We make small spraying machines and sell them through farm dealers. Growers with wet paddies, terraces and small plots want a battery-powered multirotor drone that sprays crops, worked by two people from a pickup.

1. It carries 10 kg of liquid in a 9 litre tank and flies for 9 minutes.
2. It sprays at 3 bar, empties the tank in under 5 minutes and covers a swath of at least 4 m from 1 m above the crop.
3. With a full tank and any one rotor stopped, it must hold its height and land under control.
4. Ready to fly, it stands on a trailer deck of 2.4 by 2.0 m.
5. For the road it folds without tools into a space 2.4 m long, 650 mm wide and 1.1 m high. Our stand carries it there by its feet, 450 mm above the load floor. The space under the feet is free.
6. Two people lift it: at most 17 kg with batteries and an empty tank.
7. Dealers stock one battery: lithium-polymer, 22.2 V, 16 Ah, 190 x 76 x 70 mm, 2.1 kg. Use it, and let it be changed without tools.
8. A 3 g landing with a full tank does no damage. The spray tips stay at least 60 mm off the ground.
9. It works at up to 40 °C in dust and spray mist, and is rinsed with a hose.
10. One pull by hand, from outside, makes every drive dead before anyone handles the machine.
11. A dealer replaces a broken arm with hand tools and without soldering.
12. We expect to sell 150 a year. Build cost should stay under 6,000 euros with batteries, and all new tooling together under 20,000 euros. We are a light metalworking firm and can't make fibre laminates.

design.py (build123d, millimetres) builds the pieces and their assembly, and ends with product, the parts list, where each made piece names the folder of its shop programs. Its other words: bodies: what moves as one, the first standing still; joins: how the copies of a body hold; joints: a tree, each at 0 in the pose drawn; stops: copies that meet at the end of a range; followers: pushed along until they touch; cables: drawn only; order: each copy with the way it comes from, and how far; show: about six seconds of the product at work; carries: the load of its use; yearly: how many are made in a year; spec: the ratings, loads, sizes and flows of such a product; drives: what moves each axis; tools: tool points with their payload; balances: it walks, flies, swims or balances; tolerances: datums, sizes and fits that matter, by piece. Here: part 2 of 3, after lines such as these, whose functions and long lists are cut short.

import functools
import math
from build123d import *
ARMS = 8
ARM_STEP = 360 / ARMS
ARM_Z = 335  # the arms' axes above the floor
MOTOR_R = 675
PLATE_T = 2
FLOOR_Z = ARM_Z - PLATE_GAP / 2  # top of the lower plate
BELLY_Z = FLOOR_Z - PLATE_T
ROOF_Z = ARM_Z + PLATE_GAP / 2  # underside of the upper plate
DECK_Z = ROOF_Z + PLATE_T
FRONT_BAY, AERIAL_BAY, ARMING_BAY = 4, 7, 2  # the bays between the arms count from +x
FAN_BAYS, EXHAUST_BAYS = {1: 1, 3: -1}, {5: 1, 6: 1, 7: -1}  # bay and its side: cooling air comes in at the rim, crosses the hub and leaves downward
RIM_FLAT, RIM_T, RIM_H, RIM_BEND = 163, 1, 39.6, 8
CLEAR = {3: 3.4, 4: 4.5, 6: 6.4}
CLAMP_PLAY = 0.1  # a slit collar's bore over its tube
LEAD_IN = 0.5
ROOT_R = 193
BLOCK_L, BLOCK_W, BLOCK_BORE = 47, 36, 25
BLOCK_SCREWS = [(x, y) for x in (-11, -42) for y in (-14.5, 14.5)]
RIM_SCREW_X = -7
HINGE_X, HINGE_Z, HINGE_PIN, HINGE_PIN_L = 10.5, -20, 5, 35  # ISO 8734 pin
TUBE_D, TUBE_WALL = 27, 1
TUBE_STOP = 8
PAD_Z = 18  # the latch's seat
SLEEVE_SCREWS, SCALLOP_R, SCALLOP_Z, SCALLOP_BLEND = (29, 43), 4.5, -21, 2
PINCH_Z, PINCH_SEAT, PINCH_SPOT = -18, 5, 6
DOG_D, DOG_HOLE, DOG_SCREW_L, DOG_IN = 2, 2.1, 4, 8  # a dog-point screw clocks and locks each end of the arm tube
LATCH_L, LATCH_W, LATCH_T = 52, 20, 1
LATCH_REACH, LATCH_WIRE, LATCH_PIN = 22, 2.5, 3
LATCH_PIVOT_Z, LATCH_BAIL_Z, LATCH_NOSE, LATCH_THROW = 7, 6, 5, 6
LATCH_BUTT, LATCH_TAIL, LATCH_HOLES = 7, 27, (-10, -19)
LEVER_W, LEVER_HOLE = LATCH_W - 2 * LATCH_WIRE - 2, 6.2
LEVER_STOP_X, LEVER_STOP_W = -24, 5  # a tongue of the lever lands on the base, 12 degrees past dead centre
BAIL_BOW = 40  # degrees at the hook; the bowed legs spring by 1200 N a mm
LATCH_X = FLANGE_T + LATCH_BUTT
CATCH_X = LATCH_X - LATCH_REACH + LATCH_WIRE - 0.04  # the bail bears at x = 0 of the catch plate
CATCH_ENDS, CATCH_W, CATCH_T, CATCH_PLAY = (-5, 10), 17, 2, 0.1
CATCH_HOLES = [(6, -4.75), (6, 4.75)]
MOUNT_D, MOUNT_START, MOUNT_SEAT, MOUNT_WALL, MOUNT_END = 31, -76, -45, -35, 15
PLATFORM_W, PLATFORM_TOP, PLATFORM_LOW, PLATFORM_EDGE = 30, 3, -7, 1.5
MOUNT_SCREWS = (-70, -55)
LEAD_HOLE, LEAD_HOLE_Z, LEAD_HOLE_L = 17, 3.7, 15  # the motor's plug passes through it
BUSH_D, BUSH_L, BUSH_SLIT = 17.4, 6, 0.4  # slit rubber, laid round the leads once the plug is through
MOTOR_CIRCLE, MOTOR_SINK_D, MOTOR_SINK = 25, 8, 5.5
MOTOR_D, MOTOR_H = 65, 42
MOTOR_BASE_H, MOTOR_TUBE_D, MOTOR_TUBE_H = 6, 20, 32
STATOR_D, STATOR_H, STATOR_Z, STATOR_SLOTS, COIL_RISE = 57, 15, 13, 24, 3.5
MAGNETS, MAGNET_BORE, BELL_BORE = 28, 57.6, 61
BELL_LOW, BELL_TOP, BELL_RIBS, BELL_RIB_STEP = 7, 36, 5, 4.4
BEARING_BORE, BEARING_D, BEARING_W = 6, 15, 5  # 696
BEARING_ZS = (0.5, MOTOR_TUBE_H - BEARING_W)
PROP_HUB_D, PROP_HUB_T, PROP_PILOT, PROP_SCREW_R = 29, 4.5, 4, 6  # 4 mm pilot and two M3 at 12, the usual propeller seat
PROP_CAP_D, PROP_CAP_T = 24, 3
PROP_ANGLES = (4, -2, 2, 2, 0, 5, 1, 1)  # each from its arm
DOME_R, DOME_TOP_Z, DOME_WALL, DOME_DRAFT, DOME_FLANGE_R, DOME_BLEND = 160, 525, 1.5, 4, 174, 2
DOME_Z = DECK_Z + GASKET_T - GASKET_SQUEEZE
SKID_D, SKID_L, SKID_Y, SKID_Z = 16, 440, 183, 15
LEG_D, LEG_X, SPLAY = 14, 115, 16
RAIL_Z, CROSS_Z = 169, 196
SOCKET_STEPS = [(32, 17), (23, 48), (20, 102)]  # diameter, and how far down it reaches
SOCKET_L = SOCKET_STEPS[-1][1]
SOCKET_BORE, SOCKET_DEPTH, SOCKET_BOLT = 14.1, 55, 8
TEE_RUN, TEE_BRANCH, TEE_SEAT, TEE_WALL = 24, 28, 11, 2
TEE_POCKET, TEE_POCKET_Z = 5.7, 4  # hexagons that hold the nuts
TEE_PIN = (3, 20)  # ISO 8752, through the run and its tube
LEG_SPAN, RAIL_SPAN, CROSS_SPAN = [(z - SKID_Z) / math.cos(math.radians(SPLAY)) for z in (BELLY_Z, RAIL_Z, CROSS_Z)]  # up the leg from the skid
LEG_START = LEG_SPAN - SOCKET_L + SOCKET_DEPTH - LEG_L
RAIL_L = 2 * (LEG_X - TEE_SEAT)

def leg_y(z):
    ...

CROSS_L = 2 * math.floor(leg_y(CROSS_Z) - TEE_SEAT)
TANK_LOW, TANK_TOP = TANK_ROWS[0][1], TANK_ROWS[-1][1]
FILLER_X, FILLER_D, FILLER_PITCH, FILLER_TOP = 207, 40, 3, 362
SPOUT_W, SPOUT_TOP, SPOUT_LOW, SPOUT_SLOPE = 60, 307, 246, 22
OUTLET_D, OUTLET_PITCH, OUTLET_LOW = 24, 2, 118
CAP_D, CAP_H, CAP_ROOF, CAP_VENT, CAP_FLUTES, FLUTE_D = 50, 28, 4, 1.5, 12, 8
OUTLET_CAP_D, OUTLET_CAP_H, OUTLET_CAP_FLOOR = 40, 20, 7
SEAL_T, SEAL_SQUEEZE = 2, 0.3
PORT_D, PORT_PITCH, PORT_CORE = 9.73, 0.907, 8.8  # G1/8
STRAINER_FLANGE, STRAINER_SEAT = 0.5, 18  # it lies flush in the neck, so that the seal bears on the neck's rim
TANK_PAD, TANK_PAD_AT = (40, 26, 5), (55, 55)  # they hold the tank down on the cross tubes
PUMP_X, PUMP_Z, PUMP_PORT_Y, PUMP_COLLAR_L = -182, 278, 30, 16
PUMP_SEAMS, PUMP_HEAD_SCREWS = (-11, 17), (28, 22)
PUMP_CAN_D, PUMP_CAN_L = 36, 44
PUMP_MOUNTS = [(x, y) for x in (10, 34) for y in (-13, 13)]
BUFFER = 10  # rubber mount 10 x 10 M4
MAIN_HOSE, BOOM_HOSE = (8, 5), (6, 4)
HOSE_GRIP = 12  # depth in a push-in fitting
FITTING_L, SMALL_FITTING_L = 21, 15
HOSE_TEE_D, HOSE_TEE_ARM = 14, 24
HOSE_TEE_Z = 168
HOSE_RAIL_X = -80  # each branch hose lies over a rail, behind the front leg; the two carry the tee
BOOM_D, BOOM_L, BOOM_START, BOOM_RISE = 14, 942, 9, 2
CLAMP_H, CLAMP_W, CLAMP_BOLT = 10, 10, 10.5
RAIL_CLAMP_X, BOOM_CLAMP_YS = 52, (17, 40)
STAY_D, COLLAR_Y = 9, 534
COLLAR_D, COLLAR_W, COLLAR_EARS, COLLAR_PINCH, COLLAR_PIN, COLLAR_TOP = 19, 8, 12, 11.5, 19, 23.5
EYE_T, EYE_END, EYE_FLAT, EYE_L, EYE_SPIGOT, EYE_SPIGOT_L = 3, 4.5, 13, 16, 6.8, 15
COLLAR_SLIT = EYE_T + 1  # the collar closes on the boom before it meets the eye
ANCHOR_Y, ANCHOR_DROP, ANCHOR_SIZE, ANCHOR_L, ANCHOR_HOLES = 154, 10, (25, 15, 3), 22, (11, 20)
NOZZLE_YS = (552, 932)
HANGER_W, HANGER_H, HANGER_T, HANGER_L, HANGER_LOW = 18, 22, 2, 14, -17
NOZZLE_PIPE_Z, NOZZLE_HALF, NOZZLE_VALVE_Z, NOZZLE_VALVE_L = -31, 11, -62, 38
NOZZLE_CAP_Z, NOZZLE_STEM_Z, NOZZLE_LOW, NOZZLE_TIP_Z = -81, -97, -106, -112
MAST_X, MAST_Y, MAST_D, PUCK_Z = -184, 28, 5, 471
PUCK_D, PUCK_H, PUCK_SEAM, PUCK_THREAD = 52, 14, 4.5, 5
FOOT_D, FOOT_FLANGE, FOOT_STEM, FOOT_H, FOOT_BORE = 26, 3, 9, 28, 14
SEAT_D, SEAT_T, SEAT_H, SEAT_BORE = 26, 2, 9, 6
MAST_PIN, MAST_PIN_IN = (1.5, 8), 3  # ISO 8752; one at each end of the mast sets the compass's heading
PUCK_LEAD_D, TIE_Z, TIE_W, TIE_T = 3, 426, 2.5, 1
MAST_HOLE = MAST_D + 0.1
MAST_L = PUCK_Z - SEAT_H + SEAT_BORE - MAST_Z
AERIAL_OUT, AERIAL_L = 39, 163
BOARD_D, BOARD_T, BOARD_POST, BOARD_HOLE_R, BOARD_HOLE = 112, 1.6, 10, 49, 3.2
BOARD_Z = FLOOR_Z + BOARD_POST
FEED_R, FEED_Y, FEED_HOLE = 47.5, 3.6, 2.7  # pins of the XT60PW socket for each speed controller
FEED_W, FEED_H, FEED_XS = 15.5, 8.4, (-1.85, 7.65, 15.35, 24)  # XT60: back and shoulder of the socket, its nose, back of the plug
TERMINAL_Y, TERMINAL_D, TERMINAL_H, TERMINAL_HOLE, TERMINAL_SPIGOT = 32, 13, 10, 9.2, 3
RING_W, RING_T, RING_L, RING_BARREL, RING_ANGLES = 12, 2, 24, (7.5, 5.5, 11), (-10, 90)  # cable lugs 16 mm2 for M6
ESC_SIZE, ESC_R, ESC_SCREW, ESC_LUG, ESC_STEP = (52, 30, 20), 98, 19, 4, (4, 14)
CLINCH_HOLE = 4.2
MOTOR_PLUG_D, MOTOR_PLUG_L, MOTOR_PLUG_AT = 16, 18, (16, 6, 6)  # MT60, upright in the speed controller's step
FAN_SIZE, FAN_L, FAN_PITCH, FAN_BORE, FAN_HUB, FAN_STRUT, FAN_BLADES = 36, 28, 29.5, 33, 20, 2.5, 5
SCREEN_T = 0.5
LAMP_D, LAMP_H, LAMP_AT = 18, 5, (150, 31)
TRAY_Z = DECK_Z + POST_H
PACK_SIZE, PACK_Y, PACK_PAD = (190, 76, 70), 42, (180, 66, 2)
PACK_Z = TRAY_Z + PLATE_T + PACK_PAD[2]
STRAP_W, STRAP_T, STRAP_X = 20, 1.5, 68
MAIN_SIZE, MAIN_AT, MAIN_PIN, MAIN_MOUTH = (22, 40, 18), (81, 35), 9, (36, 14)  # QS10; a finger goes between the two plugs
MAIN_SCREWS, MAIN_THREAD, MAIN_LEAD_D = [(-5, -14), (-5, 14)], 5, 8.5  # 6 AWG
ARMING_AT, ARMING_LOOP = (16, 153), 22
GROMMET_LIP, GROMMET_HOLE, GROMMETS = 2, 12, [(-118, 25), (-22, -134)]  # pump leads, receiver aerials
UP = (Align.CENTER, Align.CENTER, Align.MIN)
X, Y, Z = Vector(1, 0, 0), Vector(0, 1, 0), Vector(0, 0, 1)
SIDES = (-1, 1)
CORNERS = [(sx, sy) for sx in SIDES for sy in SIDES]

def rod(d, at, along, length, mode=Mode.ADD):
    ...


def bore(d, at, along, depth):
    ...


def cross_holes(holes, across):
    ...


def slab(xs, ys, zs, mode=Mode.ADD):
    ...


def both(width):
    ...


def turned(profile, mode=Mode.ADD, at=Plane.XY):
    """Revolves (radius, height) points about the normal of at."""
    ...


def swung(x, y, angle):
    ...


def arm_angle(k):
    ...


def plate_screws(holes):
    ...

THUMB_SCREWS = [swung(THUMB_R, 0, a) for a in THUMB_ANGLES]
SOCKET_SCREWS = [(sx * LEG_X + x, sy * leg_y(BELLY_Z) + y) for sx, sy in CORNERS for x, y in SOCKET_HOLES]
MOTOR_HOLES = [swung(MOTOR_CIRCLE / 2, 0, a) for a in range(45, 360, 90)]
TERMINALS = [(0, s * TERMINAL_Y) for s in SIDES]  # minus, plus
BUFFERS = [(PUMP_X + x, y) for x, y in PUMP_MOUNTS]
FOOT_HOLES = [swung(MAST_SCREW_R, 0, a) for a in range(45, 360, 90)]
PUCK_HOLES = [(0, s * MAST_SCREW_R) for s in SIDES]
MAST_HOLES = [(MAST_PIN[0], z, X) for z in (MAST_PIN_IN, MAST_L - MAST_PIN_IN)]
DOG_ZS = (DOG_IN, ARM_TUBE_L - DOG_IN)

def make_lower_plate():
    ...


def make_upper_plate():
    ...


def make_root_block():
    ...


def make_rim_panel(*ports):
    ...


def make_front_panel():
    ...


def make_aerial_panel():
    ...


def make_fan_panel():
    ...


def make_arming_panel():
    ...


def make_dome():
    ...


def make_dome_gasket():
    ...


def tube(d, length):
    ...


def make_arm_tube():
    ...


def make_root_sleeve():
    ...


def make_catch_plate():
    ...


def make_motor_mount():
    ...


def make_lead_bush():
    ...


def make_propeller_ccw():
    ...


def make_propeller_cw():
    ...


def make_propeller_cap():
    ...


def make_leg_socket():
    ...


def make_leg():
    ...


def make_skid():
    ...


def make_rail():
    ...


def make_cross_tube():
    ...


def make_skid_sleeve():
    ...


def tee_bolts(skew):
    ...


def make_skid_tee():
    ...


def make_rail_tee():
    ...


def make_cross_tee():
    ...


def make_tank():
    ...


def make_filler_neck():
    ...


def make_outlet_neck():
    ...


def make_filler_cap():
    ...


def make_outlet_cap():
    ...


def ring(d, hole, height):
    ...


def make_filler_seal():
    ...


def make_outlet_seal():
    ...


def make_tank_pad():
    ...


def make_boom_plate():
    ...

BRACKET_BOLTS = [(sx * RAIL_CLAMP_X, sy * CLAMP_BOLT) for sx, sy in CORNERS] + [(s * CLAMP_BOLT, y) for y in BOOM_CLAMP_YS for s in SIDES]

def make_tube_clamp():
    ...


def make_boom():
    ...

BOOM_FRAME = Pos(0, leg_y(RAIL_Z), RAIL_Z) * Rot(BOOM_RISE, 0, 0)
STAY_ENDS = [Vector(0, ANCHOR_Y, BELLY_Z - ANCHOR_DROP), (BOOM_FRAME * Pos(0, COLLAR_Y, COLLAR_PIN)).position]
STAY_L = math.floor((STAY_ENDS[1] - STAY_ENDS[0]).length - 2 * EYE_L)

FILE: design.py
def make_stay():
    return tube(STAY_D, STAY_L)


def eye_profile():
    end = EYE_L + EYE_SPIGOT_L
    return [(EYE_SPIGOT / 2 - LEAD_IN, end), (EYE_SPIGOT / 2, end - LEAD_IN), (EYE_SPIGOT / 2, EYE_L), (STAY_D / 2, EYE_L), (STAY_D / 2, -EYE_END)]


def make_stay_eye():
    with BuildPart() as eye:
        turned([(0, EYE_L + EYE_SPIGOT_L), *eye_profile(), (0, -EYE_END)])
        for s in SIDES:
            slab((s * EYE_T / 2, s * STAY_D), both(2 * STAY_D), (-EYE_END, EYE_FLAT), Mode.SUBTRACT)
        bore(CLEAR[3], (-EYE_T, 0, 0), X, 2 * EYE_T)
    return eye.part


def collar_outline():
    with BuildSketch() as outline:
        Circle(COLLAR_D / 2)
        Rectangle(COLLAR_EARS, COLLAR_TOP, align=(Align.CENTER, Align.MIN))
        fillet([v for v in outline.vertices() if 1 < v.Y < COLLAR_PINCH], 3.2)
        fillet(outline.vertices().group_by(Axis.Y)[-1], 1)
    return outline.sketch


def make_stay_collar():
    outline = collar_outline()
    with BuildPart() as collar:
        extrude(outline, COLLAR_W / 2, both=True)
        bore(BOOM_D + CLAMP_PLAY, (0, 0, -COLLAR_W / 2), Z, COLLAR_W)
        slab(both(COLLAR_SLIT), (0, COLLAR_TOP), both(COLLAR_W), Mode.SUBTRACT)
        for y in (COLLAR_PINCH, COLLAR_PIN):
            bore(CLEAR[3], (0, y, 0), X, COLLAR_EARS)
            bore(3, (0, y, 0), -X, COLLAR_EARS)
    return collar.part


def make_stay_anchor():
    wide, high, wall = ANCHOR_SIZE
    with BuildPart() as anchor:
        slab((0, wide), (0, wall), both(ANCHOR_L))
        slab((0, wall), (0, high), both(ANCHOR_L))
        bore(CLEAR[3], (0, ANCHOR_DROP, 0), X, wall)
        for x in ANCHOR_HOLES:
            bore(CLEAR[3], (x, 0, 0), Y, wall)
    return anchor.part


def make_nozzle_hanger():
    with BuildPart() as hanger:
        slab(both(HANGER_W), (0, HANGER_H), both(HANGER_L))
        slab(both(HANGER_W - 2 * HANGER_T), (HANGER_T, HANGER_H), both(HANGER_L), Mode.SUBTRACT)
        bore(CLEAR[3], (-HANGER_W / 2, -HANGER_LOW, 0), X, HANGER_W)
        bore(CLEAR[4], (0, 0, 0), Y, HANGER_T)
    return hanger.part


# Masts


def stem_profile(d, flange, height):
    r = FOOT_STEM / 2
    return [(r - 1, height), (r, height - 1), (r, flange + 1.5), (r + 1.5, flange), (d / 2, flange), (d / 2, 0)]


FOOT_PROFILE, SEAT_PROFILE = stem_profile(FOOT_D, FOOT_FLANGE, FOOT_H), stem_profile(SEAT_D, SEAT_T, SEAT_H)


def mast_end(profile, depth, screws):
    """A flanged stem in which the mast is glued and pinned."""
    height = profile[0][1]
    with BuildPart() as end:
        turned([(0, height), *profile, (0, 0)])
        bore(MAST_HOLE, (0, 0, height), -Z, depth)
        cross_holes([(MAST_PIN[0], height - depth + MAST_PIN_IN, X)], FOOT_STEM)
        for x, y in screws:
            bore(CLEAR[3], (x, y, 0), Z, height)
    return end.part


def make_mast_foot():
    return mast_end(FOOT_PROFILE, FOOT_BORE, FOOT_HOLES)


def make_mast():
    with BuildPart() as mast:
        Cylinder(MAST_D / 2, MAST_L, align=UP)
        cross_holes(MAST_HOLES, MAST_D)
    return mast.part


def make_puck_seat():
    return mast_end(SEAT_PROFILE, SEAT_BORE, PUCK_HOLES)


# Bought: screws, nuts and pins

HEADS = {("ISO4762", 3): (5.5, 3, 2.5), ("ISO4762", 4): (7, 4, 3), ("ISO7380", 3): (5.7, 1.65, 2), ("ISO7380", 4): (7.6, 2.2, 2.5), ("ISO7380", 6): (10.5, 3.3, 4)}  # across, high, key
# A screw without a lock nut is set in medium threadlocker, which isn't drawn
SCREWS = {
    "Plate screw": ("ISO7380", 3, 8), "Deck screw": ("ISO7380", 3, 8), "Rim screw": ("ISO7380", 3, 6), "Board screw": ("ISO7380", 3, 6), "Controller screw": ("ISO7380", 3, 8),
    "Tray screw": ("ISO7380", 3, 8), "Connector screw": ("ISO7380", 3, 6), "Mast screw": ("ISO7380", 3, 8), "Anchor screw": ("ISO7380", 3, 10), "Socket screw": ("ISO7380", 4, 10),
    "Latch screw": ("ISO7380", 3, 5), "Catch screw": ("ISO7380", 3, 8), "Pinch screw": ("ISO4762", 3, 10), "Motor screw": ("ISO4762", 4, 10), "Propeller screw": ("ISO4762", 3, 14),
    "Leg bolt": ("ISO7380", 3, 25), "Tee bolt": ("ISO4762", 3, 14), "Bracket bolt": ("ISO7380", 3, 30), "Stay bolt": ("ISO4762", 3, 12), "Hanger bolt": ("ISO7380", 3, 25),
    "Nozzle screw": ("ISO7380", 4, 10), "Puck screw": ("ISO7380", 3, 6), "Fan bolt": ("ISO7380", 3, 35), "Terminal screw": ("ISO7380", 6, 10),
}


@functools.cache
def socket_screw(standard, d, length):
    head, high, key = HEADS[standard, d]
    with BuildPart() as part:
        with BuildSketch(Plane.XZ):
            with BuildLine():
                Polyline((0, high), (0, -length), (0.38 * d, -length), (d / 2, 0.12 * d - length), (d / 2, 0), (head / 2, 0))
                if standard == "ISO4762":
                    Polyline((head / 2, 0), (head / 2, 0.9 * high), (head / 2 - 0.1 * high, high), (0, high))
                else:
                    Line((head / 2, 0), (head / 2, 0.15 * high))
                    RadiusArc((head / 2, 0.15 * high), (0.65 * key, high), -0.6 * head)
                    Line((0.65 * key, high), (0, high))
            make_face()
        revolve(axis=Axis.Z)
        with BuildSketch(Plane.XY.offset(high)):
            RegularPolygon(key / 2, 6, major_radius=False)
        extrude(amount=-0.55 * high, mode=Mode.SUBTRACT)
    return part.part


def screw(name):
    return socket_screw(*SCREWS[name])


def hexagon(flats, low, high):
    with BuildSketch(Plane.XY.offset(low)) as outline:
        RegularPolygon(flats / 2, 6, major_radius=False)
    extrude(outline.sketch, high - low)


@functools.cache
def lock_nut(d):
    flats, high = {3: (5.5, 4), 4: (7, 5)}[d]
    with BuildPart() as nut:
        hexagon(flats, 0, 0.8 * d)
        rod(0.94 * flats, (0, 0, 0), Z, high)
        bore(d, (0, 0, 0), Z, high)
    return nut.part


def make_clinch_nut():
    with BuildPart() as nut:
        turned([(1.5, -0.9), (CLINCH_HOLE / 2, -0.9), (CLINCH_HOLE / 2, 0), (3.15, 0), (3.15, 1.5), (1.5, 1.5)])
    return nut.part


def make_hinge_pin():
    with BuildPart() as pin:
        Cylinder(HINGE_PIN / 2, HINGE_PIN_L, align=UP)
        chamfer(pin.edges().filter_by(GeomType.CIRCLE), 0.4)
    return pin.part


def spring_pin(d, length):
    """Slotted, as it sits in its hole, about its middle."""
    with BuildPart() as pin:
        Cylinder(d / 2, length)
        chamfer(pin.edges().filter_by(GeomType.CIRCLE), 0.1 * d)
        Cylinder(0.3 * d, length, mode=Mode.SUBTRACT)
        slab((0, d), both(0.12 * d), both(length), Mode.SUBTRACT)
    return pin.part


def make_key_screw():
    """Its shoulder lies on z = 0, its dog below."""
    top = DOG_SCREW_L - TUBE_WALL
    with BuildPart() as part:
        rod(3, (0, 0, 0), Z, top)
        chamfer(part.edges().sort_by(Axis.Z)[-1], 0.3)
        rod(DOG_D, (0, 0, 0), -Z, TUBE_WALL)
        with BuildSketch(Plane.XY.offset(top)):
            RegularPolygon(0.75, 6, major_radius=False)
        extrude(amount=-1.2, mode=Mode.SUBTRACT)
    return part.part


def make_cable_tie():
    """Round a mast and the puck's lead beside it."""
    with BuildPart() as tie:
        with BuildSketch() as band:
            with Locations((0, PUCK_LEAD_D / 2)):
                SlotCenterToCenter(PUCK_LEAD_D, MAST_D + 2 * TIE_T, rotation=90)
                SlotCenterToCenter(PUCK_LEAD_D, MAST_D, rotation=90, mode=Mode.SUBTRACT)
        extrude(band.sketch, TIE_W / 2, both=True)
        slab(both(4), (-MAST_D / 2 - TIE_T / 2, -MAST_D / 2 - 4.5), both(TIE_W + 2 * TIE_T))
    return tie.part


def make_thumb_screw():
    with BuildPart() as part:
        turned([(0, -10), (1.2, -10), (1.5, -9.7), (1.5, 0), (3, 0), (3, 5), (5.7, 5), (6, 5.3), (6, 7.2), (5.7, 7.5), (0, 7.5)])
        with PolarLocations(6, 24):
            Box(0.6, 0.6, 16, rotation=(0, 0, 45), mode=Mode.SUBTRACT)
    return part.part


def grommet(hole, opening, panel):
    with BuildPart() as part:
        with Locations((0, 0, GROMMET_LIP / 2), (0, 0, -panel - GROMMET_LIP / 2)):
            Cylinder(hole / 2 + GROMMET_LIP, GROMMET_LIP)
        fillet(part.edges(), 0.4 * GROMMET_LIP)
        rod(hole, (0, 0, 0), -Z, panel)
        bore(opening, (0, 0, GROMMET_LIP), -Z, panel + 2 * GROMMET_LIP)
        fillet(part.edges().filter_by(GeomType.CIRCLE).filter_by(lambda e: abs(e.radius - opening / 2) < 0.01), 0.2 * GROMMET_LIP)
    return part.part


# Bought: toggle latch


def make_latch_base():
    wide, ear = LEVER_W - 2 * LATCH_T - 0.3, LATCH_NOSE - LATCH_T - 0.3
    with BuildPart() as base:
        slab((-LATCH_TAIL, LATCH_BUTT), both(wide), (0, LATCH_T))
        fillet(base.edges().filter_by(Axis.Z).group_by(Axis.X)[0], wide / 3)
        slab(both(2 * ear), both(wide), (0, LATCH_PIVOT_Z))
        rod(2 * ear, (0, -wide / 2, LATCH_PIVOT_Z), Y, wide)
        slab(both(3 * ear), both(wide - 2 * LATCH_T), (LATCH_T, LATCH_W), Mode.SUBTRACT)
        for x in LATCH_HOLES:
            bore(CLEAR[3], (x, 0, 0), Z, LATCH_T)
        for s in SIDES:  # the rivet
            rod(LATCH_PIN, (0, 0, LATCH_PIVOT_Z), s * Y, LEVER_W / 2 + 0.7)
            rod(1.6 * LATCH_PIN, (0, s * (LEVER_W / 2 + 0.1), LATCH_PIVOT_Z), s * Y, 0.6)
    return base.part


def make_latch_lever():
    top, tail = LATCH_PIVOT_Z + LATCH_NOSE, LATCH_REACH - LATCH_L
    with BuildPart() as lever:
        with BuildSketch(Plane.XZ):  # the flanges, deep at the pivots
            Polygon((0, top), (0.75 * tail, top), (0.75 * tail, top - 2 * LATCH_T), (-LATCH_THROW - 1.5, 2.8), (0, LATCH_PIVOT_Z - LATCH_NOSE), align=None)
            with Locations((0, LATCH_PIVOT_Z)):
                Circle(LATCH_NOSE)
        extrude(amount=LEVER_W / 2, both=True)
        slab((tail, 0), both(LEVER_W - 2 * LATCH_T), (0, top - LATCH_T), Mode.SUBTRACT)
        slab((-2 * LATCH_T, LATCH_REACH), both(LEVER_W - 2 * LATCH_T), (0, top + 1), Mode.SUBTRACT)
        with BuildSketch(Plane.XZ):  # the finger tab
            Polygon((0.7 * tail, top - LATCH_T), (0.85 * tail, top - LATCH_T), (tail, top + LATCH_T), (tail, top + 2 * LATCH_T), (0.85 * tail, top), (0.7 * tail, top), align=None)
        extrude(amount=LEVER_W / 2, both=True)
        slab((LEVER_STOP_X - LATCH_T, LEVER_STOP_X), both(LEVER_STOP_W), (LATCH_T, top))
        bore(LATCH_PIN + 0.1, (0, -LATCH_W / 2, LATCH_PIVOT_Z), Y, LATCH_W)
        bore(LATCH_WIRE + 0.1, (-LATCH_THROW, -LATCH_W / 2, LATCH_BAIL_Z), Y, LATCH_W)
        for x in LATCH_HOLES:  # the screws go in through the lever
            bore(LEVER_HOLE, (x, 0, 0), Z, LATCH_W)
    return lever.part


def make_latch_bail():
    y, bend = (LATCH_W - LATCH_WIRE) / 2, 1.3 * LATCH_WIRE
    corner, pin = Vector(LATCH_REACH - LATCH_WIRE / 2, y, LATCH_BAIL_Z), Vector(-LATCH_THROW, y, LATCH_BAIL_Z)
    rise = (-X).rotate(Axis.Y, BAIL_BOW)
    with BuildPart() as bail:
        with BuildLine():
            leg = TangentArc(corner + rise * bend, pin, tangent=rise)
            tail = Line(pin, pin + (leg % 1) * 0.6 * LATCH_WIRE)
            TangentArc(corner + rise * bend, corner - Y * bend, tangent=-rise)
            mirror(about=Plane.XZ)
            Line(corner - Y * bend, corner - Y * (2 * y - bend))
        with BuildSketch(Plane(tail @ 1, Y, tail % 1)):
            Circle(LATCH_WIRE / 2)
        sweep()
        for s in SIDES:  # the ends turn in, through the lever's flanges
            rod(LATCH_WIRE - 0.04, (-LATCH_THROW, s * y, LATCH_BAIL_Z), -s * Y, y - LEVER_W / 2 + LATCH_T)
    return bail.part


# Bought: motor

LEAD_BLOCK = (-24, -16)  # where the three leads leave the base


def make_motor_base():
    with BuildPart() as base:
        turned([(6, 0), (24, 0), (BELL_BORE / 2, MOTOR_BASE_H - 1), (BELL_BORE / 2, MOTOR_BASE_H), (MOTOR_TUBE_D / 2, MOTOR_BASE_H), (MOTOR_TUBE_D / 2, MOTOR_TUBE_H), (6, MOTOR_TUBE_H)])
        bore(BEARING_D, (0, 0, 0), Z, BEARING_ZS[0] + BEARING_W)
        bore(BEARING_D, (0, 0, BEARING_ZS[1]), Z, BEARING_W)
        for x, y in MOTOR_HOLES:
            bore(4, (x, y, 0), Z, MOTOR_BASE_H)
        for angle in (60, 90, 120, 240, 270, 300):  # drains
            bore(7, (*swung(21, 0, angle), 0), Z, MOTOR_BASE_H)
        slab(LEAD_BLOCK, both(10), (-5, 0))
    return base.part


def make_motor_stator():
    with BuildPart() as stator:
        rod(STATOR_D, (0, 0, STATOR_Z), Z, STATOR_H)
        turned([(17, STATOR_Z - COIL_RISE), (STATOR_D / 2 - 1, STATOR_Z - COIL_RISE), (STATOR_D / 2 - 1, STATOR_Z + STATOR_H + COIL_RISE), (17, STATOR_Z + STATOR_H + COIL_RISE)])
        bore(MOTOR_TUBE_D, (0, 0, 0), Z, MOTOR_H)
        with PolarLocations(STATOR_D / 2 - 5, STATOR_SLOTS):
            Box(14, 1, MOTOR_H, align=UP, mode=Mode.SUBTRACT)
    return stator.part


def make_motor_bell():
    r, ribs = MOTOR_D / 2, []
    for k in range(BELL_RIBS):
        z = BELL_LOW + k * BELL_RIB_STEP
        ribs += [(r - 1, z), (r, z + 1), (r, z + BELL_RIB_STEP - 1)]
    with BuildPart() as bell:
        turned([(BELL_BORE / 2, BELL_LOW), *ribs, (r - 1, BELL_LOW + BELL_RIBS * BELL_RIB_STEP), (r, BELL_TOP - 6), (r, BELL_TOP - 3), (r - 3, BELL_TOP), (PROP_CAP_D / 2, MOTOR_H - 2),
                (PROP_CAP_D / 2, MOTOR_H), (BEARING_BORE / 2, MOTOR_H), (BEARING_BORE / 2, MOTOR_TUBE_H + 0.1), (4.3, MOTOR_TUBE_H + 0.1), (4.3, MOTOR_TUBE_H + 1), (10, MOTOR_TUBE_H + 1),
                (PROP_CAP_D / 2, MOTOR_H - 4.5), (r - 4, BELL_TOP - 2.3), (BELL_BORE / 2, BELL_TOP - 4)])
        with BuildSketch(Plane.XY.offset(BELL_TOP - 3)):  # windows between six spokes
            with PolarLocations(21, 6, 30):
                RectangleRounded(12, 13, 4)
        extrude(amount=10, mode=Mode.SUBTRACT)
        with Locations((0, 0, BELL_TOP - 4.3)), PolarLocations(r, 12):  # vents round the rim
            Box(8, 10, 2.8, mode=Mode.SUBTRACT)
        for s in SIDES:
            bore(3, (s * PROP_SCREW_R, 0, MOTOR_H), -Z, 8)
    return bell.part


def make_motor_magnets():
    with BuildPart() as magnets:
        rod(BELL_BORE, (0, 0, STATOR_Z), Z, STATOR_H)
        bore(MAGNET_BORE, (0, 0, STATOR_Z), Z, STATOR_H)
        with PolarLocations(MAGNET_BORE / 2, MAGNETS):
            Box(2.6, 1, MOTOR_H, align=UP, mode=Mode.SUBTRACT)
    return magnets.part


def make_motor_shaft():
    r, end = BEARING_BORE / 2, MOTOR_H + PROP_HUB_T + PROP_CAP_T
    with BuildPart() as shaft:  # with its circlip
        turned([(0, -2), (r, -2), (r, -0.3), (4.3, -0.3), (4.3, 0.4), (r, 0.4), (r, MOTOR_H), (PROP_PILOT / 2 - 0.02, MOTOR_H), (PROP_PILOT / 2 - 0.02, end - LEAD_IN), (PROP_PILOT / 2 - LEAD_IN, end), (0, end)])
    return shaft.part


def make_motor_bearing():
    return ring(BEARING_D, BEARING_BORE + 0.04, BEARING_W)


# Bought: spray parts


def make_pump_body():
    top = BELLY_Z - BUFFER - PUMP_Z
    with BuildPart() as pump:
        slab((-18, 42), both(40), both(34))
        fillet(pump.edges(), 4)
        for x in PUMP_SEAMS:  # between cover, valve body and crankcase
            with BuildSketch(Plane.YZ.offset(x)):
                Rectangle(50, 50)
                RectangleRounded(39, 33, 3.5, mode=Mode.SUBTRACT)
            extrude(amount=0.5, mode=Mode.SUBTRACT)
        with Locations(Plane.YZ.offset(-18)), GridLocations(*PUMP_HEAD_SCREWS, 2, 2):  # the cover's sunk screws
            Cylinder(2.8, 2.5, align=UP, mode=Mode.SUBTRACT)
            Cone(1.8, 2.4, 2.5, align=UP)
            Box(0.6, 3, 1, align=UP, mode=Mode.SUBTRACT)
        rod(PUMP_CAN_D, (42, 0, 0), X, PUMP_CAN_L)  # the motor's can
        rod(17, (0, -PUMP_PORT_Y, 0), Y, 2 * PUMP_PORT_Y)
        rod(6, (-18, 0, 0), -X, 1.5)  # screw of the relief valve
        for x, y in PUMP_MOUNTS:
            rod(BUFFER, (x, y, 0), Z, top)
            bore(4, (x, y, top), -Z, BUFFER + 1)
        bore(MAIN_HOSE[1], (0, -PUMP_PORT_Y, 0), Y, 2 * PUMP_PORT_Y)
        bore(22, (-4, 0, 0), X, 8)  # diaphragm chamber
        bore(17, (18, 0, 0), X, 14)
        bore(PUMP_CAN_D - 7, (45.8, 0, 0), X, PUMP_CAN_L - 11.6)
        bore(4.06, (18, 0, 0), X, PUMP_CAN_L + 24)
    return pump.part


def make_pump_rotor():
    with BuildPart() as rotor:
        rod(4, (20, 0, 0), X, PUMP_CAN_L + 21)
        rod(PUMP_CAN_D - 8, (46, 0, 0), X, PUMP_CAN_L - 12)
        rod(12, (22, 0, 1.5), X, 8)  # eccentric
    return rotor.part


def hose_socket(hose, mouth, inward, length):
    bore(hose[0], mouth, inward, HOSE_GRIP)
    bore(hose[1], mouth, inward, length)


def make_pump_collar():
    with BuildPart() as collar:
        turned([(0, 0), (10, 0), (10, PUMP_COLLAR_L - 5), (7, PUMP_COLLAR_L - 3), (7, PUMP_COLLAR_L), (0, PUMP_COLLAR_L)])
        with PolarLocations(10, 6):
            Box(3, 2, PUMP_COLLAR_L - 5, align=UP)
        hose_socket(MAIN_HOSE, (0, 0, PUMP_COLLAR_L), -Z, PUMP_COLLAR_L)
    return collar.part


def make_pump_buffer():
    with BuildPart() as buffer:
        rod(BUFFER, (0, 0, 0), Z, BUFFER)
        rod(4, (0, 0, -BUFFER), Z, 3 * BUFFER)
    return buffer.part


def push_in_fitting(hose, length):
    r = hose[0] / 2
    with BuildPart() as fitting:
        turned([(0, -6), (PORT_D / 2 - LEAD_IN, -6), (PORT_D / 2, LEAD_IN - 6), (PORT_D / 2, 0), (r + 2.9, 0), (r + 2.9, length - 2.5), (r + 1, length - 2.5), (r + 1, length - 1.4), (r + 2.5, length - 1.4), (r + 2.5, length), (0, length)])
        hexagon(hose[0] + 6, 0, 5)
        hose_socket(hose, (0, 0, length), -Z, length + 6)
    return fitting.part


def make_end_plug():
    with BuildPart() as plug:
        hexagon(12, 0, 4)
        rod(PORT_D, (0, 0, 0), -Z, 6)
    return plug.part


def make_boom_plug():
    with BuildPart() as plug:
        rod(BOOM_D, (0, 0, 0), Z, 2)
        fillet(plug.edges().sort_by(Axis.Z)[-1], 1.5)
        rod(BOOM_D - 3, (0, 0, 0), -Z, 10)
        for z in (-2, -5, -8):  # ribs of 12.6, drawn as the tube bends them
            rod(BOOM_D - 2 * TUBE_WALL + 0.08, (0, 0, z), -Z, 1.2)
        bore(BOOM_D - 5, (0, 0, 0), -Z, 10)
    return plug.part


def make_strainer():
    with BuildPart() as strainer:
        turned([(6.5, 0), (STRAINER_SEAT / 2 - 0.2, 0), (STRAINER_SEAT / 2 - 0.2, STRAINER_FLANGE), (7.2, STRAINER_FLANGE), (7.2, 30), (0, 30), (0, 29.3), (6.5, 29.3)])
        with Locations((0, 0, 16)), PolarLocations(7, 12):
            Box(3, 1.2, 22, mode=Mode.SUBTRACT)
    return strainer.part


def make_hose_tee():
    with BuildPart() as tee:
        rod(HOSE_TEE_D, (0, -HOSE_TEE_ARM, 0), Y, 2 * HOSE_TEE_ARM)
        rod(HOSE_TEE_D - 0.5, (0, 0, 0), -X, HOSE_TEE_ARM)
        hose_socket(MAIN_HOSE, (-HOSE_TEE_ARM, 0, 0), X, HOSE_TEE_ARM + 1)
        for s in SIDES:
            hose_socket(BOOM_HOSE, (0, s * HOSE_TEE_ARM, 0), -s * Y, HOSE_TEE_ARM)
    return tee.part


def hose(size, start, out, through, end, into):
    """From one fitting's mouth to another's, and HOSE_GRIP into each."""
    start, end = Vector(start), Vector(end)
    bight = Edge.make_spline([start + out * 3, *through, end - into * 3], [out, into], scale=False)
    path = Wire([Edge.make_line(start - out * HOSE_GRIP, bight @ 0), bight, Edge.make_line(bight @ 1, end + into * HOSE_GRIP)])
    walls = [Solid.sweep(Face(Wire.make_circle(d / 2, Plane(path @ 0, z_dir=out))), path) for d in size]
    rims = [Face(outer.outer_wire(), [inner.outer_wire()]) for outer, inner in zip(*(wall.faces().filter_by(GeomType.PLANE) for wall in walls))]
    return Solid(Shell([*rims, *(face for wall in walls for face in wall.faces().filter_by(GeomType.PLANE, reverse=True))]))


OUTLET_SEAT_Z = OUTLET_LOW - SEAL_T + SEAL_SQUEEZE
OUTLET_PORT_Z = OUTLET_SEAT_Z - OUTLET_CAP_FLOOR
FILLER_SEAT_Z = FILLER_TOP + SEAL_T - SEAL_SQUEEZE
PUMP_MOUTH_Y = PUMP_PORT_Y + PUMP_COLLAR_L
NOZZLE_MOUTH = NOZZLE_HALF + SMALL_FITTING_L


def make_suction_hose():
    loop = [(-28, -14, 58), (-100, -70, 78), (-158, -118, 135), (-174, -122, 200), (-177, -92, 254)]
    return hose(MAIN_HOSE, (0, 0, OUTLET_PORT_Z - FITTING_L), -Z, loop, (PUMP_X, -PUMP_MOUTH_Y, PUMP_Z), Y)


def make_delivery_hose():
    loop = [(-177, 92, 254), (-177, 113, 200), (-178, 95, 146), (-180, 48, 135), (-168, 11, 156)]
    return hose(MAIN_HOSE, (PUMP_X, PUMP_MOUTH_Y, PUMP_Z), Y, loop, (-LEG_X - HOSE_TEE_ARM, 0, HOSE_TEE_Z), X)


def branch_hose(side):
    _, y, z = (BOOM_FRAME * Pos(0, NOZZLE_YS[0] - NOZZLE_MOUTH, NOZZLE_PIPE_Z)).position
    on_rail = (HOSE_RAIL_X, side * leg_y(RAIL_Z), RAIL_Z + (LEG_D + BOOM_HOSE[0]) / 2)
    sag = [(-107, side * 75, 172), on_rail, (-24, side * 290, 158), (-2, side * 500, 148)]
    along = Vector(0, side * math.cos(math.radians(BOOM_RISE)), math.sin(math.radians(BOOM_RISE)))
    return hose(BOOM_HOSE, (-LEG_X, side * HOSE_TEE_ARM, HOSE_TEE_Z), side * Y, sag, (0, side * y, z), along)


def make_boom_hose():
    return ring(*BOOM_HOSE, NOZZLE_YS[1] - NOZZLE_YS[0] - 2 * (NOZZLE_MOUTH - HOSE_GRIP))


VALVE = Plane((0, 0, NOZZLE_VALVE_Z), X, Y)


def make_nozzle_body():
    with BuildPart() as body:
        with BuildSketch(Plane.XZ) as head:
            half = [(10, HANGER_LOW), (19, NOZZLE_PIPE_Z + 5), (19, NOZZLE_PIPE_Z - 3), (9, NOZZLE_PIPE_Z - 12)]
            Polygon(*half[::-1], *[(-x, z) for x, z in half], align=None)
            fillet(head.vertices(), 2)
        extrude(amount=NOZZLE_HALF, both=True)
        rod(16, (0, 0, NOZZLE_PIPE_Z), -Z, NOZZLE_PIPE_Z - NOZZLE_STEM_Z)
        turned([(0, 0), (9, 0), (11, 7), (11, 11), (15, 11), (16, 13), (16, 24), (13.5, 32), (9, NOZZLE_VALVE_L), (0, NOZZLE_VALVE_L)], at=VALVE)  # anti-drip valve
        with Locations(VALVE.offset(13)), PolarLocations(15.5, 8, 22.5):
            Box(3, 2, 11, align=UP)
        bore(4, (0, 0, HANGER_LOW), -Z, 9)
        bore(6, (0, -NOZZLE_HALF, NOZZLE_PIPE_Z), Y, 2 * NOZZLE_HALF)
        bore(5, (0, 0, NOZZLE_PIPE_Z), -Z, NOZZLE_PIPE_Z - NOZZLE_STEM_Z)
        for s in SIDES:
            bore(PORT_D, (0, s * NOZZLE_HALF, NOZZLE_PIPE_Z), -s * Y, 7.5)
    return body.part


def make_nozzle_button():
    with BuildPart() as button:
        turned([(0, 0), (7, 0), (6, 1.5), (0, 2)], at=VALVE.offset(NOZZLE_VALVE_L))
    return button.part


def make_nozzle_cap():
    with BuildPart() as cap:
        turned([(0, NOZZLE_CAP_Z), (12, NOZZLE_CAP_Z), (13, NOZZLE_CAP_Z - 1), (13, NOZZLE_STEM_Z + 1), (9, NOZZLE_LOW), (0, NOZZLE_LOW)])
        slab(both(38), both(3), (NOZZLE_LOW, NOZZLE_CAP_Z - 3))  # wings
        bore(16, (0, 0, NOZZLE_CAP_Z), -Z, NOZZLE_CAP_Z - NOZZLE_STEM_Z + 2)
        bore(10, (0, 0, NOZZLE_LOW), Z, 10)
    return cap.part


def make_nozzle_tip():
    with BuildPart() as tip:
        turned([(2.5, NOZZLE_STEM_Z), (7.5, NOZZLE_STEM_Z), (7.5, NOZZLE_STEM_Z - 2), (5, NOZZLE_STEM_Z - 2), (5, NOZZLE_TIP_Z + 2), (3.5, NOZZLE_TIP_Z), (0.5, NOZZLE_TIP_Z), (0.5, NOZZLE_TIP_Z + 2.5), (2.5, NOZZLE_TIP_Z + 4)])
        slab(both(1.2), both(12), (NOZZLE_TIP_Z, NOZZLE_TIP_Z + 1.5), Mode.SUBTRACT)  # spreads the fan along the boom
    return tip.part


# Bought: electrics


def case(size, edge=2):
    with BuildPart() as box:
        Box(*size, align=UP)
        fillet(box.edges().filter_by(Axis.Z), 2 * edge)
        chamfer(box.edges().group_by(Axis.Z)[-1], edge / 2)
    return box.part


def motor_plug_section(tight=0):
    """Round, with a flat that keys it."""
    with BuildSketch() as section:
        Circle(MOTOR_PLUG_D / 2 - tight)
        with Locations((0, MOTOR_PLUG_D - 1.5 - tight)):
            Rectangle(MOTOR_PLUG_D, MOTOR_PLUG_D, mode=Mode.SUBTRACT)
    return section.sketch

def make_speed_controller():
    (length, width, height), socket = ESC_SIZE, Pos(*MOTOR_PLUG_AT) * motor_plug_section(0.02)
    with BuildPart() as esc:
        Box(*ESC_SIZE, align=UP)
        fillet(esc.edges().filter_by(Axis.Z), 3)
        with Locations((10, 0, height)), GridLocations(0, 4.5, 1, 5):  # cooling fins
            Box(length, 2.5, 2 * (height - ESC_STEP[1]), mode=Mode.SUBTRACT)
        slab((ESC_STEP[0], length), both(width), (ESC_STEP[1], height), Mode.SUBTRACT)
        with BuildSketch():
            SlotCenterToCenter(2 * ESC_SCREW, 8, rotation=90)
            with GridLocations(0, 2 * ESC_SCREW, 1, 2):
                Circle(CLEAR[3] / 2, mode=Mode.SUBTRACT)
        extrude(amount=ESC_LUG)
        extrude(socket, MOTOR_PLUG_L, mode=Mode.SUBTRACT)
    return esc.part


def make_motor_plug():
    section = motor_plug_section()
    with BuildPart() as plug:
        extrude(section, MOTOR_PLUG_L)
        chamfer(plug.edges().group_by(Axis.Z)[0], LEAD_IN)
    return plug.part


def feed_shell(xs, inset, mode=Mode.ADD):
    """A length of the XT60's section, whose two bevels key it."""
    with BuildSketch(Plane.YZ.offset(xs[0])) as section:
        with Locations((0, FEED_H / 2)):
            Rectangle(FEED_W - 2 * inset, FEED_H - 2 * inset)
        chamfer(section.vertices().group_by(Axis.X)[0], 2)
    extrude(section.sketch, xs[1] - xs[0], dir=X, mode=mode)


def make_feed_socket():
    with BuildPart() as socket:
        slab(FEED_XS[:2], both(FEED_W), (0, FEED_H))
        feed_shell(FEED_XS[1:3], 1)
        for s in SIDES:
            rod(FEED_HOLE - 0.2, (0, s * FEED_Y, 0), -Z, BOARD_T + 1)
    return socket.part


def make_feed_plug():
    with BuildPart() as plug:
        feed_shell(FEED_XS[1::2], 0.15)
        feed_shell(FEED_XS[1:3], 1.02, Mode.SUBTRACT)
    return plug.part


def make_power_terminal():
    with BuildPart() as terminal:
        rod(TERMINAL_D, (0, 0, 0), Z, TERMINAL_H)
        rod(TERMINAL_HOLE - 0.2, (0, 0, 0), -Z, TERMINAL_SPIGOT)
        bore(6, (0, 0, TERMINAL_H), -Z, TERMINAL_H + TERMINAL_SPIGOT)
    return terminal.part


def make_cable_lug():
    outside, inside, length = RING_BARREL
    with BuildPart() as lug:
        rod(RING_W, (0, 0, 0), Z, RING_T)
        slab((0, RING_L - length + 1), both(outside + 1), (0, RING_T))
        rod(outside, (RING_L, 0, outside / 2 + 0.1), -X, length)
        bore(inside, (RING_L, 0, outside / 2 + 0.1), -X, length - 1)
        bore(CLEAR[6], (0, 0, 0), Z, RING_T)
    return lug.part


def fan_square(height):
    with BuildSketch() as square:
        RectangleRounded(FAN_SIZE, FAN_SIZE, 3)
        with GridLocations(FAN_PITCH, FAN_PITCH, 2, 2):
            Circle(CLEAR[3] / 2, mode=Mode.SUBTRACT)
    extrude(square.sketch, height)


def make_fan_frame():
    """It blows toward -z, past the struts that hold its motor."""
    with BuildPart() as frame:
        fan_square(FAN_L)
        bore(FAN_BORE, (0, 0, 0), Z, FAN_L)
        with PolarLocations(0, 2, 0, 180):
            Box(FAN_BORE + 1, FAN_STRUT, FAN_STRUT, align=UP)
        rod(FAN_HUB, (0, 0, 0), Z, FAN_STRUT)
        turned([(0, 0), (4, 0), (4, 6), (8, 6), (8, 20), (0, 20)])  # bearing tube and stator
    return frame.part


def make_fan_rotor():
    with BuildPart() as rotor:
        turned([(4.05, FAN_STRUT + 0.5), (FAN_HUB / 2, FAN_STRUT + 0.5), (FAN_HUB / 2, FAN_L - 3), (FAN_HUB / 2 - 1, FAN_L - 2), (0, FAN_L - 2), (0, 20.1), (8.05, 20.1), (8.05, 5.9), (4.05, 5.9)])
        with BuildPart():
            with Locations((0, 0, FAN_L / 2)), PolarLocations(FAN_HUB / 2 + 2, FAN_BLADES):
                Box(FAN_HUB / 2, 18, 1, rotation=(50, 0, 0))
            rod(FAN_BORE - 1, (0, 0, 0), Z, FAN_L, Mode.INTERSECT)
            bore(FAN_HUB - 1, (0, 0, 0), Z, FAN_L)
    return rotor.part


def make_fan_screen():
    with BuildPart() as screen:
        fan_square(SCREEN_T)
        with BuildSketch():
            with GridLocations(2, 0, 15, 1):
                Rectangle(1.4, FAN_BORE)
            Circle(FAN_BORE / 2, mode=Mode.INTERSECT)
        extrude(amount=SCREEN_T, mode=Mode.SUBTRACT)
    return screen.part


def make_battery():
    with BuildPart() as pack:
        Box(*PACK_SIZE, align=UP)
        fillet(pack.edges().filter_by(Axis.X), 4)
    return pack.part


def make_battery_strap():
    with BuildPart() as strap:
        with BuildSketch(Plane.YZ) as loop:
            with Locations((0, TRAY_Z - PACK_Z)):
                Rectangle(PACK_SIZE[1], PACK_SIZE[2] + PACK_Z - TRAY_Z, align=(Align.CENTER, Align.MIN))
            fillet(loop.vertices().group_by(Axis.Y)[-1], 4)
            inside = loop.face()
            offset(amount=STRAP_T)
            add(inside, mode=Mode.SUBTRACT)
        extrude(amount=STRAP_W / 2, both=True)
    return strap.part


def main_nose(tight, mode):
    """The QS10's mating section, whose two bevels key it."""
    with BuildSketch(Plane.YZ) as section:
        with Locations((0, MAIN_SIZE[2] / 2)):
            Rectangle(MAIN_MOUTH[0] + tight, MAIN_MOUTH[1] + tight)
        chamfer(section.vertices().group_by(Axis.X)[0], 3)
    extrude(section.sketch, MAIN_SIZE[0] / 2, dir=X, mode=mode)


def make_battery_socket():
    with BuildPart() as socket:
        Box(*MAIN_SIZE, align=UP)
        main_nose(0, Mode.SUBTRACT)
        for x, y in MAIN_SCREWS:
            bore(3, (x, y, 0), Z, MAIN_THREAD)
    return socket.part


def make_battery_plug():
    length, width, height = MAIN_SIZE
    with BuildPart() as plug:
        slab((length / 2, 1.5 * length), both(width), (1, height - 1))
        with Locations((length, 0, 0)), GridLocations(4, width, 4, 2):  # finger grooves
            Cylinder(1, height, align=UP, mode=Mode.SUBTRACT)
        main_nose(0.04, Mode.ADD)
    return plug.part


def make_arming_key():
    """A plug whose two poles are bridged, with a loop to pull it by."""
    plug = make_battery_plug()
    with BuildPart() as key:
        with BuildSketch(Plane.XY.offset(MAIN_SIZE[2] / 2)):
            with Locations((1.5 * MAIN_SIZE[0], 0)):
                RectangleRounded(2 * ARMING_LOOP - 1, MAIN_MOUTH[0], 12)
                RectangleRounded(2 * ARMING_LOOP - 9, MAIN_MOUTH[0] - 8, 8, mode=Mode.SUBTRACT)
        extrude(amount=3, both=True)
        add(plug)
    return key.part


def make_puck():
    with BuildPart() as puck:
        with BuildSketch(Plane.XZ) as section:
            with BuildLine():
                Polyline((0, PUCK_H), (0, 0), (PUCK_D / 2, 0), (PUCK_D / 2, PUCK_H - 5))
                TangentArc((0, PUCK_H), (PUCK_D / 2, PUCK_H - 5), tangent=(1, 0))
            make_face()
            fillet(section.vertices().group_by(Axis.X)[-1], 3.5)
        revolve(axis=Axis.Z)
        turned([(PUCK_D / 2 - 0.5, PUCK_SEAM), (PUCK_D / 2 + 0.5, PUCK_SEAM - 0.5), (PUCK_D / 2 + 0.5, PUCK_SEAM + 0.5)], Mode.SUBTRACT)
        for x, y in PUCK_HOLES:
            bore(3, (x, y, 0), Z, PUCK_THREAD)
    return puck.part


def make_aerial():
    with BuildPart() as aerial:
        turned([(0, 5), (4, 5), (5.5, 3), (5.5, -10), (4.8, -12), (4.8, -90), (2.8, -112), (2.5, 1.5 - AERIAL_L), (1.2, -AERIAL_L), (0, -AERIAL_L)], at=Plane((AERIAL_OUT, 0, 0)))
        rod(8, (0, 0, 0), X, AERIAL_OUT)
        rod(6.35, (0, 0, 0), -X, 8)
    return aerial.part


def make_aerial_nut():
    with BuildPart() as nut:
        hexagon(9, 0, 2.5)
        bore(6.35, (0, 0, 0), Z, 2.5)
    return nut.part


def make_status_lamp():
    with BuildPart() as lamp:
        rod(LAMP_D, (0, 0, 0), -Z, LAMP_H)
        fillet(lamp.edges().sort_by(Axis.Z)[0], 3.5)
    return lamp.part


# Where the copies stand


def toward(at, way, across=None):
    """A place whose z points along way: a screw's head, a nut's crown, a tube's far end."""
    return Location(Plane(origin=at, x_dir=across, z_dir=way))


def each(frames, *places):
    return [frame * place for frame in frames for place in places]


def from_above(points, z):
    return [Pos(x, y, z) for x, y in points]


def from_below(points, z):
    return [toward((x, y, z), -Z) for x, y in points]


def stand(places, piece):
    return [place * piece for place in places]


FLIP = Rot(0, 180, 0)
ARM_FRAMES = [Pos(0, 0, ARM_Z) * Rot(0, 0, arm_angle(k)) for k in range(ARMS)]
ROOTS = each(ARM_FRAMES, Pos(ROOT_R, 0, 0))
LATCHES = each(ROOTS, Pos(LATCH_X, 0, PAD_Z) * Rot(0, 0, 180))
CATCHES = each(ROOTS, Pos(CATCH_X, 0, PAD_Z) * Rot(0, 0, 180))
MOUNTS = each(ARM_FRAMES, Pos(MOTOR_R, 0, 0))
MOTORS = each(MOUNTS, Pos(0, 0, PLATFORM_TOP))
ROTORS = [motor * Rot(0, 0, angle) for motor, angle in zip(MOTORS, PROP_ANGLES)]
PINCH_XS = [ROOT_R + x for x in SLEEVE_SCREWS] + [MOTOR_R + x for x in MOUNT_SCREWS]
BAYS = [Rot(0, 0, ARM_STEP * k) for k in range(ARMS)]  # between the arms
PLAIN_BAYS = [k for k in range(ARMS) if k not in (FRONT_BAY, AERIAL_BAY, ARMING_BAY, *FAN_BAYS)]
PANELS = each(BAYS, Pos(RIM_FLAT, 0, ARM_Z))
FAN_PANELS = [PANELS[bay] * Rot(90 - 90 * side, 0, 0) for bay, side in FAN_BAYS.items()]
FANS = each(FAN_PANELS, toward((-RIM_T - SCREEN_T - FAN_L, FAN_SIZE / 2, 0), X, Y))
ESCS = each(BAYS, Pos(ESC_R, 0, FLOOR_Z))
FEEDS = each(ARM_FRAMES, Pos(FEED_R, 0, BOARD_Z + BOARD_T - ARM_Z))
LUGS = [Pos(x, y, BOARD_Z + BOARD_T + TERMINAL_H) * Rot(0, 0, angle) for (x, y), angle in zip(TERMINALS, RING_ANGLES)]
LEGS = [toward((sx * LEG_X, sy * SKID_Y, SKID_Z), (0, *swung(0, 1, sy * SPLAY)), sy * X) for sx, sy in CORNERS]  # z up the leg, y outward
SKID_TEES = each(LEGS, Rot(90, 0, 0))
RAIL_TEES = [toward((sx * LEG_X, sy * leg_y(RAIL_Z), RAIL_Z), Plane(leg).z_dir.cross(-sx * X), Plane(leg).z_dir) for (sx, sy), leg in zip(CORNERS, LEGS)]
CROSS_TEES = [toward((sx * LEG_X, sy * leg_y(CROSS_Z), CROSS_Z), sy * X, Plane(leg).z_dir) for (sx, sy), leg in zip(CORNERS, LEGS)]
TEES = SKID_TEES + RAIL_TEES + CROSS_TEES
TEE_BOLTS = each(SKID_TEES + RAIL_TEES, *from_above(tee_bolts(0), 0))
TEE_BOLTS += [frame * Pos(x, y) * (FLIP if sx != sy else Pos()) for (sx, sy), frame in zip(CORNERS, CROSS_TEES) for x, y in tee_bolts(SPLAY)]  # heads away from the tank
HALVES = [Rot(0, 0, 180), Rot(0, 0, 0)]  # the boom's side at -y, and that at +y
BOOMS = each(HALVES, BOOM_FRAME)
CLAMPS = each(BOOMS, *[Pos(s * RAIL_CLAMP_X, 0) * Rot(0, 0, 90) for s in SIDES], *[Pos(0, y) for y in BOOM_CLAMP_YS])
STAY_WAY = (STAY_ENDS[1] - STAY_ENDS[0]).normalized()
NOZZLES = each(BOOMS, *[Pos(0, y) for y in NOZZLE_YS])
NOZZLE_PORTS = [toward((0, s * NOZZLE_HALF, NOZZLE_PIPE_Z), s * Y) for s in SIDES]
PACKS = [Pos(0, s * PACK_Y, PACK_Z) for s in SIDES]
CONNECTORS = [Pos(MAIN_AT[0], s * MAIN_AT[1], DECK_Z) for s in SIDES]
ARMING = toward((*ARMING_AT, ROOF_Z), -Z, Y)
PUMP = Pos(PUMP_X, 0, PUMP_Z)

if __name__ == "__main__":
    assembly = Compound(children=[
        Pos(0, 0, BELLY_Z) * make_lower_plate(),  # Lower plate-1
        Pos(0, 0, ROOF_Z) * make_upper_plate(),  # Upper plate-1
        *stand(ROOTS, make_root_block()),  # Root block
        *stand(from_below(plate_screws(BLOCK_SCREWS), BELLY_Z), screw("Plate screw")),  # Plate screw
        *stand(from_above(plate_screws(BLOCK_SCREWS), DECK_Z), screw("Deck screw")),  # Deck screw
        *stand([PANELS[k] for k in PLAIN_BAYS], make_rim_panel()),  # Rim panel
        PANELS[FRONT_BAY] * make_front_panel(),  # Front panel-1
        PANELS[AERIAL_BAY] * make_aerial_panel(),  # Aerial panel-1
        PANELS[ARMING_BAY] * make_arming_panel(),  # Arming panel-1
        *stand(FAN_PANELS, make_fan_panel()),  # Fan panel
        *stand(each(ROOTS, *[toward((RIM_SCREW_X, s * (BLOCK_W / 2 + RIM_T), 0), s * Y) for s in SIDES]), screw("Rim screw")),  # Rim screw
        Pos(0, 0, DECK_Z) * make_dome_gasket(),  # Dome gasket-1
        Pos(0, 0, DOME_Z) * make_dome(),  # Dome-1
        *stand(from_above(THUMB_SCREWS, DOME_Z + DOME_WALL), make_thumb_screw()),  # Thumb screw
        *stand(from_below(THUMB_SCREWS, ROOF_Z), make_clinch_nut()),  # Dome nut

        *stand(ROOTS, make_root_sleeve()),  # Root sleeve
        *stand(each(ROOTS, toward((HINGE_X, -HINGE_PIN_L / 2, HINGE_Z), Y)), make_hinge_pin()),  # Hinge pin
        *stand(LATCHES, make_latch_base()),  # Latch base
        *stand(LATCHES, make_latch_lever()),  # Latch lever
        *stand(LATCHES, make_latch_bail()),  # Latch bail
        *stand(each(LATCHES, *[Pos(x, 0, LATCH_T) for x in LATCH_HOLES]), screw("Latch screw")),  # Latch screw
        *stand(CATCHES, make_catch_plate()),  # Catch plate
        *stand(each(CATCHES, *from_above(CATCH_HOLES, CATCH_T)), screw("Catch screw")),  # Catch screw
        *stand(each(ROOTS, toward((TUBE_STOP, 0, 0), X, Z)), make_arm_tube()),  # Arm tube
        *stand(MOUNTS, make_motor_mount()),  # Motor mount
        *stand(each(MOUNTS, toward((MOUNT_WALL - BUSH_L, 0, LEAD_HOLE_Z), X, Y)), make_lead_bush()),  # Lead bush
        *stand(each(ROOTS, *[Pos(TUBE_STOP + z, 0, TUBE_D / 2) for z in DOG_ZS]), make_key_screw()),  # Key screw
        *stand(each(ARM_FRAMES, *[toward((x, PINCH_SEAT, PINCH_Z), Y) for x in PINCH_XS]), screw("Pinch screw")),  # Pinch screw
        *stand(MOTORS, make_motor_base()),  # Motor base
        *stand(MOTORS, make_motor_stator()),  # Motor stator
        *stand(each(MOTORS, *[Pos(0, 0, z) for z in BEARING_ZS]), make_motor_bearing()),  # Motor bearing
        *stand(ROTORS, make_motor_bell()),  # Motor bell
        *stand(ROTORS, make_motor_magnets()),  # Motor magnets
        *stand(ROTORS, make_motor_shaft()),  # Motor shaft
        *stand(each(MOUNTS, *from_below(MOTOR_HOLES, PLATFORM_LOW + MOTOR_SINK)), screw("Motor screw")),  # Motor screw
        *stand(each(ROTORS[0::2], Pos(0, 0, MOTOR_H + PROP_HUB_T / 2)), make_propeller_ccw()),  # Propeller CCW
        *stand(each(ROTORS[1::2], Pos(0, 0, MOTOR_H + PROP_HUB_T / 2)), make_propeller_cw()),  # Propeller CW
        *stand(each(ROTORS, Pos(0, 0, MOTOR_H + PROP_HUB_T)), make_propeller_cap()),  # Propeller cap
        *stand(each(ROTORS, *[Pos(s * PROP_SCREW_R, 0, MOTOR_H + PROP_HUB_T + PROP_CAP_T) for s in SIDES]), screw("Propeller screw")),  # Propeller screw

        *stand(each(LEGS, Pos(0, 0, LEG_SPAN)), make_leg_socket()),  # Leg socket
        *stand(from_above(SOCKET_SCREWS, FLOOR_Z), screw("Socket screw")),  # Socket screw
        *stand(each(LEGS, Pos(0, 0, LEG_START)), make_leg()),  # Leg
        *stand(each(LEGS, toward((0, SOCKET_STEPS[-1][0] / 2, LEG_SPAN - SOCKET_L + SOCKET_BOLT), Y)), screw("Leg bolt")),  # Leg bolt
        *stand(each(LEGS, toward((0, -SOCKET_STEPS[-1][0] / 2, LEG_SPAN - SOCKET_L + SOCKET_BOLT), -Y)), lock_nut(3)),  # Leg nut
        *stand([toward((-SKID_L / 2, s * SKID_Y, SKID_Z), X, Plane(leg).y_dir) for s, leg in zip(SIDES, LEGS)], make_skid()),  # Skid
        *stand([toward((sx * (LEG_X + TEE_RUN / 2), sy * SKID_Y, SKID_Z), sx * X) for sx, sy in CORNERS], make_skid_sleeve()),  # Skid sleeve
        *stand(each(BOOMS, toward((-RAIL_L / 2, 0, 0), X)), make_rail()),  # Rail
        *stand([toward((s * LEG_X, -CROSS_L / 2, CROSS_Z), Y) for s in SIDES], make_cross_tube()),  # Cross tube
        *stand(SKID_TEES, make_skid_tee()),  # Skid tee
        *stand(RAIL_TEES, make_rail_tee()),  # Rail tee
        *stand(CROSS_TEES, make_cross_tee()),  # Cross tee
        *stand(each(TEE_BOLTS, Pos(0, 0, TEE_POCKET_Z)), screw("Tee bolt")),  # Tee bolt
        *stand(each(TEE_BOLTS, FLIP * Pos(0, 0, TEE_POCKET_Z)), lock_nut(3)),  # Tee nut
        *stand(TEES, spring_pin(*TEE_PIN)),  # Tee pin

        Pos() * make_tank(),  # Tank-1
        Pos(FILLER_X, 0, SPOUT_TOP) * make_filler_neck(),  # Filler neck-1
        toward((0, 0, TANK_LOW), -Z) * make_outlet_neck(),  # Outlet neck-1
        *stand([Pos(sx * TANK_PAD_AT[0], sy * TANK_PAD_AT[1], BELLY_Z - TANK_PAD[2]) for sx, sy in CORNERS], make_tank_pad()),  # Tank pad
        Pos(FILLER_X, 0, FILLER_SEAT_Z - CAP_H + CAP_ROOF) * make_filler_cap(),  # Filler cap-1
        Pos(FILLER_X, 0, FILLER_SEAT_Z - SEAL_T) * make_filler_seal(),  # Filler seal-1
        toward((0, 0, OUTLET_PORT_Z + OUTLET_CAP_H), -Z) * make_outlet_cap(),  # Outlet cap-1
        Pos(0, 0, OUTLET_SEAT_Z - SEAL_SQUEEZE) * make_outlet_seal(),  # Outlet seal-1
        Pos(0, 0, OUTLET_LOW) * make_strainer(),  # Strainer-1
        toward((0, 0, OUTLET_PORT_Z), -Z) * push_in_fitting(MAIN_HOSE, FITTING_L),  # Outlet fitting-1
        PUMP * make_pump_body(),  # Pump body-1
        PUMP * make_pump_rotor(),  # Pump rotor-1
        *stand([PUMP * toward((0, s * PUMP_PORT_Y, 0), s * Y) for s in SIDES], make_pump_collar()),  # Pump collar
        *stand(from_above(BUFFERS, BELLY_Z - BUFFER), make_pump_buffer()),  # Pump buffer
        *stand(from_above(BUFFERS, FLOOR_Z), lock_nut(4)),  # Pump nut
        Pos(-LEG_X, 0, HOSE_TEE_Z) * make_hose_tee(),  # Hose tee-1
        Pos() * make_suction_hose(),  # Suction hose-1
        Pos() * make_delivery_hose(),  # Delivery hose-1
        Pos() * branch_hose(-1),  # Left hose-1
        Pos() * branch_hose(1),  # Right hose-1
        *stand(each(NOZZLES[0::2], toward((0, NOZZLE_MOUTH - HOSE_GRIP, NOZZLE_PIPE_Z), Y)), make_boom_hose()),  # Boom hose

        *stand(each(BOOMS, Pos(0, 0, -CLAMP_H - PLATE_T), Pos(0, 0, CLAMP_H)), make_boom_plate()),  # Boom plate
        *stand(each(CLAMPS, FLIP, Pos()), make_tube_clamp()),  # Tube clamp
        *stand(each(BOOMS, *from_above(BRACKET_BOLTS, CLAMP_H + PLATE_T)), screw("Bracket bolt")),  # Bracket bolt
        *stand(each(BOOMS, *from_below(BRACKET_BOLTS, -CLAMP_H - PLATE_T)), lock_nut(3)),  # Bracket nut
        *stand(each(BOOMS, toward((0, BOOM_START, 0), Y, X)), make_boom()),  # Boom
        *stand(each(BOOMS, toward((0, BOOM_START + BOOM_L, 0), Y)), make_boom_plug()),  # Boom plug
        *stand(each(BOOMS, toward((0, COLLAR_Y, 0), -Y, X)), make_stay_collar()),  # Stay collar
